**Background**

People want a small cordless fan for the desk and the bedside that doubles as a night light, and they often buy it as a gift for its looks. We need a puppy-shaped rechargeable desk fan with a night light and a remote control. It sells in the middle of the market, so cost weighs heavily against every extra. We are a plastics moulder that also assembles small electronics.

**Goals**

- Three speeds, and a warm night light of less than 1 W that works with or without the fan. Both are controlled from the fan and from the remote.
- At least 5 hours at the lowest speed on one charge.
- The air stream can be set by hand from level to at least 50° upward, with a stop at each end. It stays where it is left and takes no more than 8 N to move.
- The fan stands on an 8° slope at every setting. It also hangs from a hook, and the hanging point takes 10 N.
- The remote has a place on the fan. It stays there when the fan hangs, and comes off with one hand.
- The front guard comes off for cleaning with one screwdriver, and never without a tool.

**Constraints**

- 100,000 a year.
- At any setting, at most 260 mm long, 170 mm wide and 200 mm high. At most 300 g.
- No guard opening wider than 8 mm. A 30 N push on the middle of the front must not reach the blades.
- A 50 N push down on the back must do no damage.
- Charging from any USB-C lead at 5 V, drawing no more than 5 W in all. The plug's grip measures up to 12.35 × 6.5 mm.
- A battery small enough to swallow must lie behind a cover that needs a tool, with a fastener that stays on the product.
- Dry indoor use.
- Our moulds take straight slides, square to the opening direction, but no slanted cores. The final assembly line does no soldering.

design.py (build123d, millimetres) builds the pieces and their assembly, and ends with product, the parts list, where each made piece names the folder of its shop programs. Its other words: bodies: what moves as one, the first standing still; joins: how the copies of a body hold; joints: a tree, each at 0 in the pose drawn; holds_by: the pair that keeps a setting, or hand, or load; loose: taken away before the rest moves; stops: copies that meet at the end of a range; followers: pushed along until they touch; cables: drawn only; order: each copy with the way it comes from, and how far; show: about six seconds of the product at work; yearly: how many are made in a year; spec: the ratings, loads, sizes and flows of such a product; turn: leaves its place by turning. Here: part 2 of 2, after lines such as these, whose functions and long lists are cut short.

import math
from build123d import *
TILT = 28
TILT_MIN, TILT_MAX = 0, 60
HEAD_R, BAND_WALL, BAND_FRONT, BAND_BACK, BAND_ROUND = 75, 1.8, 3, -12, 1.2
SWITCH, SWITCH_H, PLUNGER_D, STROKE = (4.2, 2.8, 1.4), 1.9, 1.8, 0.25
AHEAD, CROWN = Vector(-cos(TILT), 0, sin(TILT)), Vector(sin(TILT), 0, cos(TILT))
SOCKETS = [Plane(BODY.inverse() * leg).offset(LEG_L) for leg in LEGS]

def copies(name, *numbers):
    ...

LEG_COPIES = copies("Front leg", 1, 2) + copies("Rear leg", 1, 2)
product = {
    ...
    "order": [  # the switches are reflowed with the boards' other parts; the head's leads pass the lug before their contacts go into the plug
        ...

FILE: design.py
        {"group": "back", "steps": [
            {"put": ["Back shell-1"]},
            {"put": ["Button-1"], "from": [0, 0, -1], "travel": 25},
            {"group": "main board", "steps": [{"put": ["Main board-1"]}, {"put": ["Switch-1", "Switch plunger-1"], "from": [0, 0, 1], "travel": 10}]},
            {"put": ["@main board"], "from": [0, 0, -1], "travel": 25},
            {"put": copies("Small screw", 1, 2), "from": [0, 0, -1], "travel": 25},
            {"put": ["Foam pad-1"], "from": [0, 0, -1], "travel": 25}]},

        {"group": "remote", "steps": [
            {"put": ["Remote face-1"]},
            {"put": ["Ring key-1"], "from": -AHEAD, "travel": 15},
            {"put": ["Middle key-1"], "from": -AHEAD, "travel": 15},
            {"group": "remote board", "steps": [{"put": ["Remote board-1"]}, *[{"put": [f"Switch-{k}", f"Switch plunger-{k}"], "from": AHEAD, "travel": 10} for k in range(2, 7)]]},
            {"put": ["@remote board"], "from": -AHEAD, "travel": 15},
            {"group": "remote base", "steps": [{"put": ["Remote base-1"]}, {"put": ["Magnet-2", "Retaining washer-1"], "from": AHEAD, "travel": 10}]},
            {"put": ["@remote base"], "from": -AHEAD, "travel": 15},
            {"put": copies("Remote screw", 1, 2), "from": -AHEAD, "travel": 15},
            {"group": "remote cover", "steps": [{"put": ["Remote cover-1"]}, {"put": ["Insert-1"], "from": -AHEAD, "travel": 10}]},
            {"put": ["@remote cover"], "from": -CROWN, "travel": 25},
            {"put": ["Cover screw-1"], "from": -AHEAD, "travel": 15}]},
        {"put": ["Belly shell-1"]},
        *[{"put": [leg], "from": -end.z_dir, "travel": 25} for leg, end in zip(LEG_COPIES, SOCKETS)],
        {"put": ["Cell-1", "Tail loop-1", "Lock nut-1"], "from": [0, 0, 1], "travel": 30},
        {"put": ["@head"], "path": [[0, 0, 13], [-50, 0, 40]]},
        *[{"put": [name], "from": [0, 1, 0], "travel": 90} for name in ("Plain washer-1", "Wave washer-1", "Pivot screw-1")],
        {"put": ["@back"], "path": [[0, 0, 1.4], [16, 0, 9], [60, 0, 60]]},
        {"put": copies("Body screw", 1, 2, 3), "from": [0, 0, -1], "travel": 35},
        {"put": ["@remote"], "from": AHEAD, "travel": 20},
    ],
    "show": [
        {"move": {"button": STROKE}, "seconds": 0.2},
        {"move": {"button": 0}, "seconds": 0.2},
        {"move": {"fan": 720, "button": STROKE}, "seconds": 1, "steady": True},
        {"move": {"fan": 1440, "button": 0, "tilt": TILT_MAX - TILT}, "light": True, "seconds": 1, "steady": True},
        {"move": {"fan": 2880, "tilt": TILT_MIN - TILT}, "seconds": 2, "steady": True},
        {"move": {"fan": 3600, "tilt": 0}, "seconds": 1, "steady": True},
        {"move": {"fan": 4320, "undock": 30}, "seconds": 1, "steady": True},
    ],
    "spec": {
        "volts": 5, "watts": 5, "run_hours": 5, "size": [None, 2 * HEAD_R, None], "grams": 240,
        "work": [{"drive": "button", "by": "finger", "out": "button", "travel": STROKE, "newtons": 2}],
        "loads": [{"on": "Tail loop-1", "newtons": 10, "way": [1, 0, 0.2]}, {"joint": "tilt", "newtons": 30}, {"on": "Back shell-1", "newtons": 50, "way": [0, 0, -1]}],
    },
}
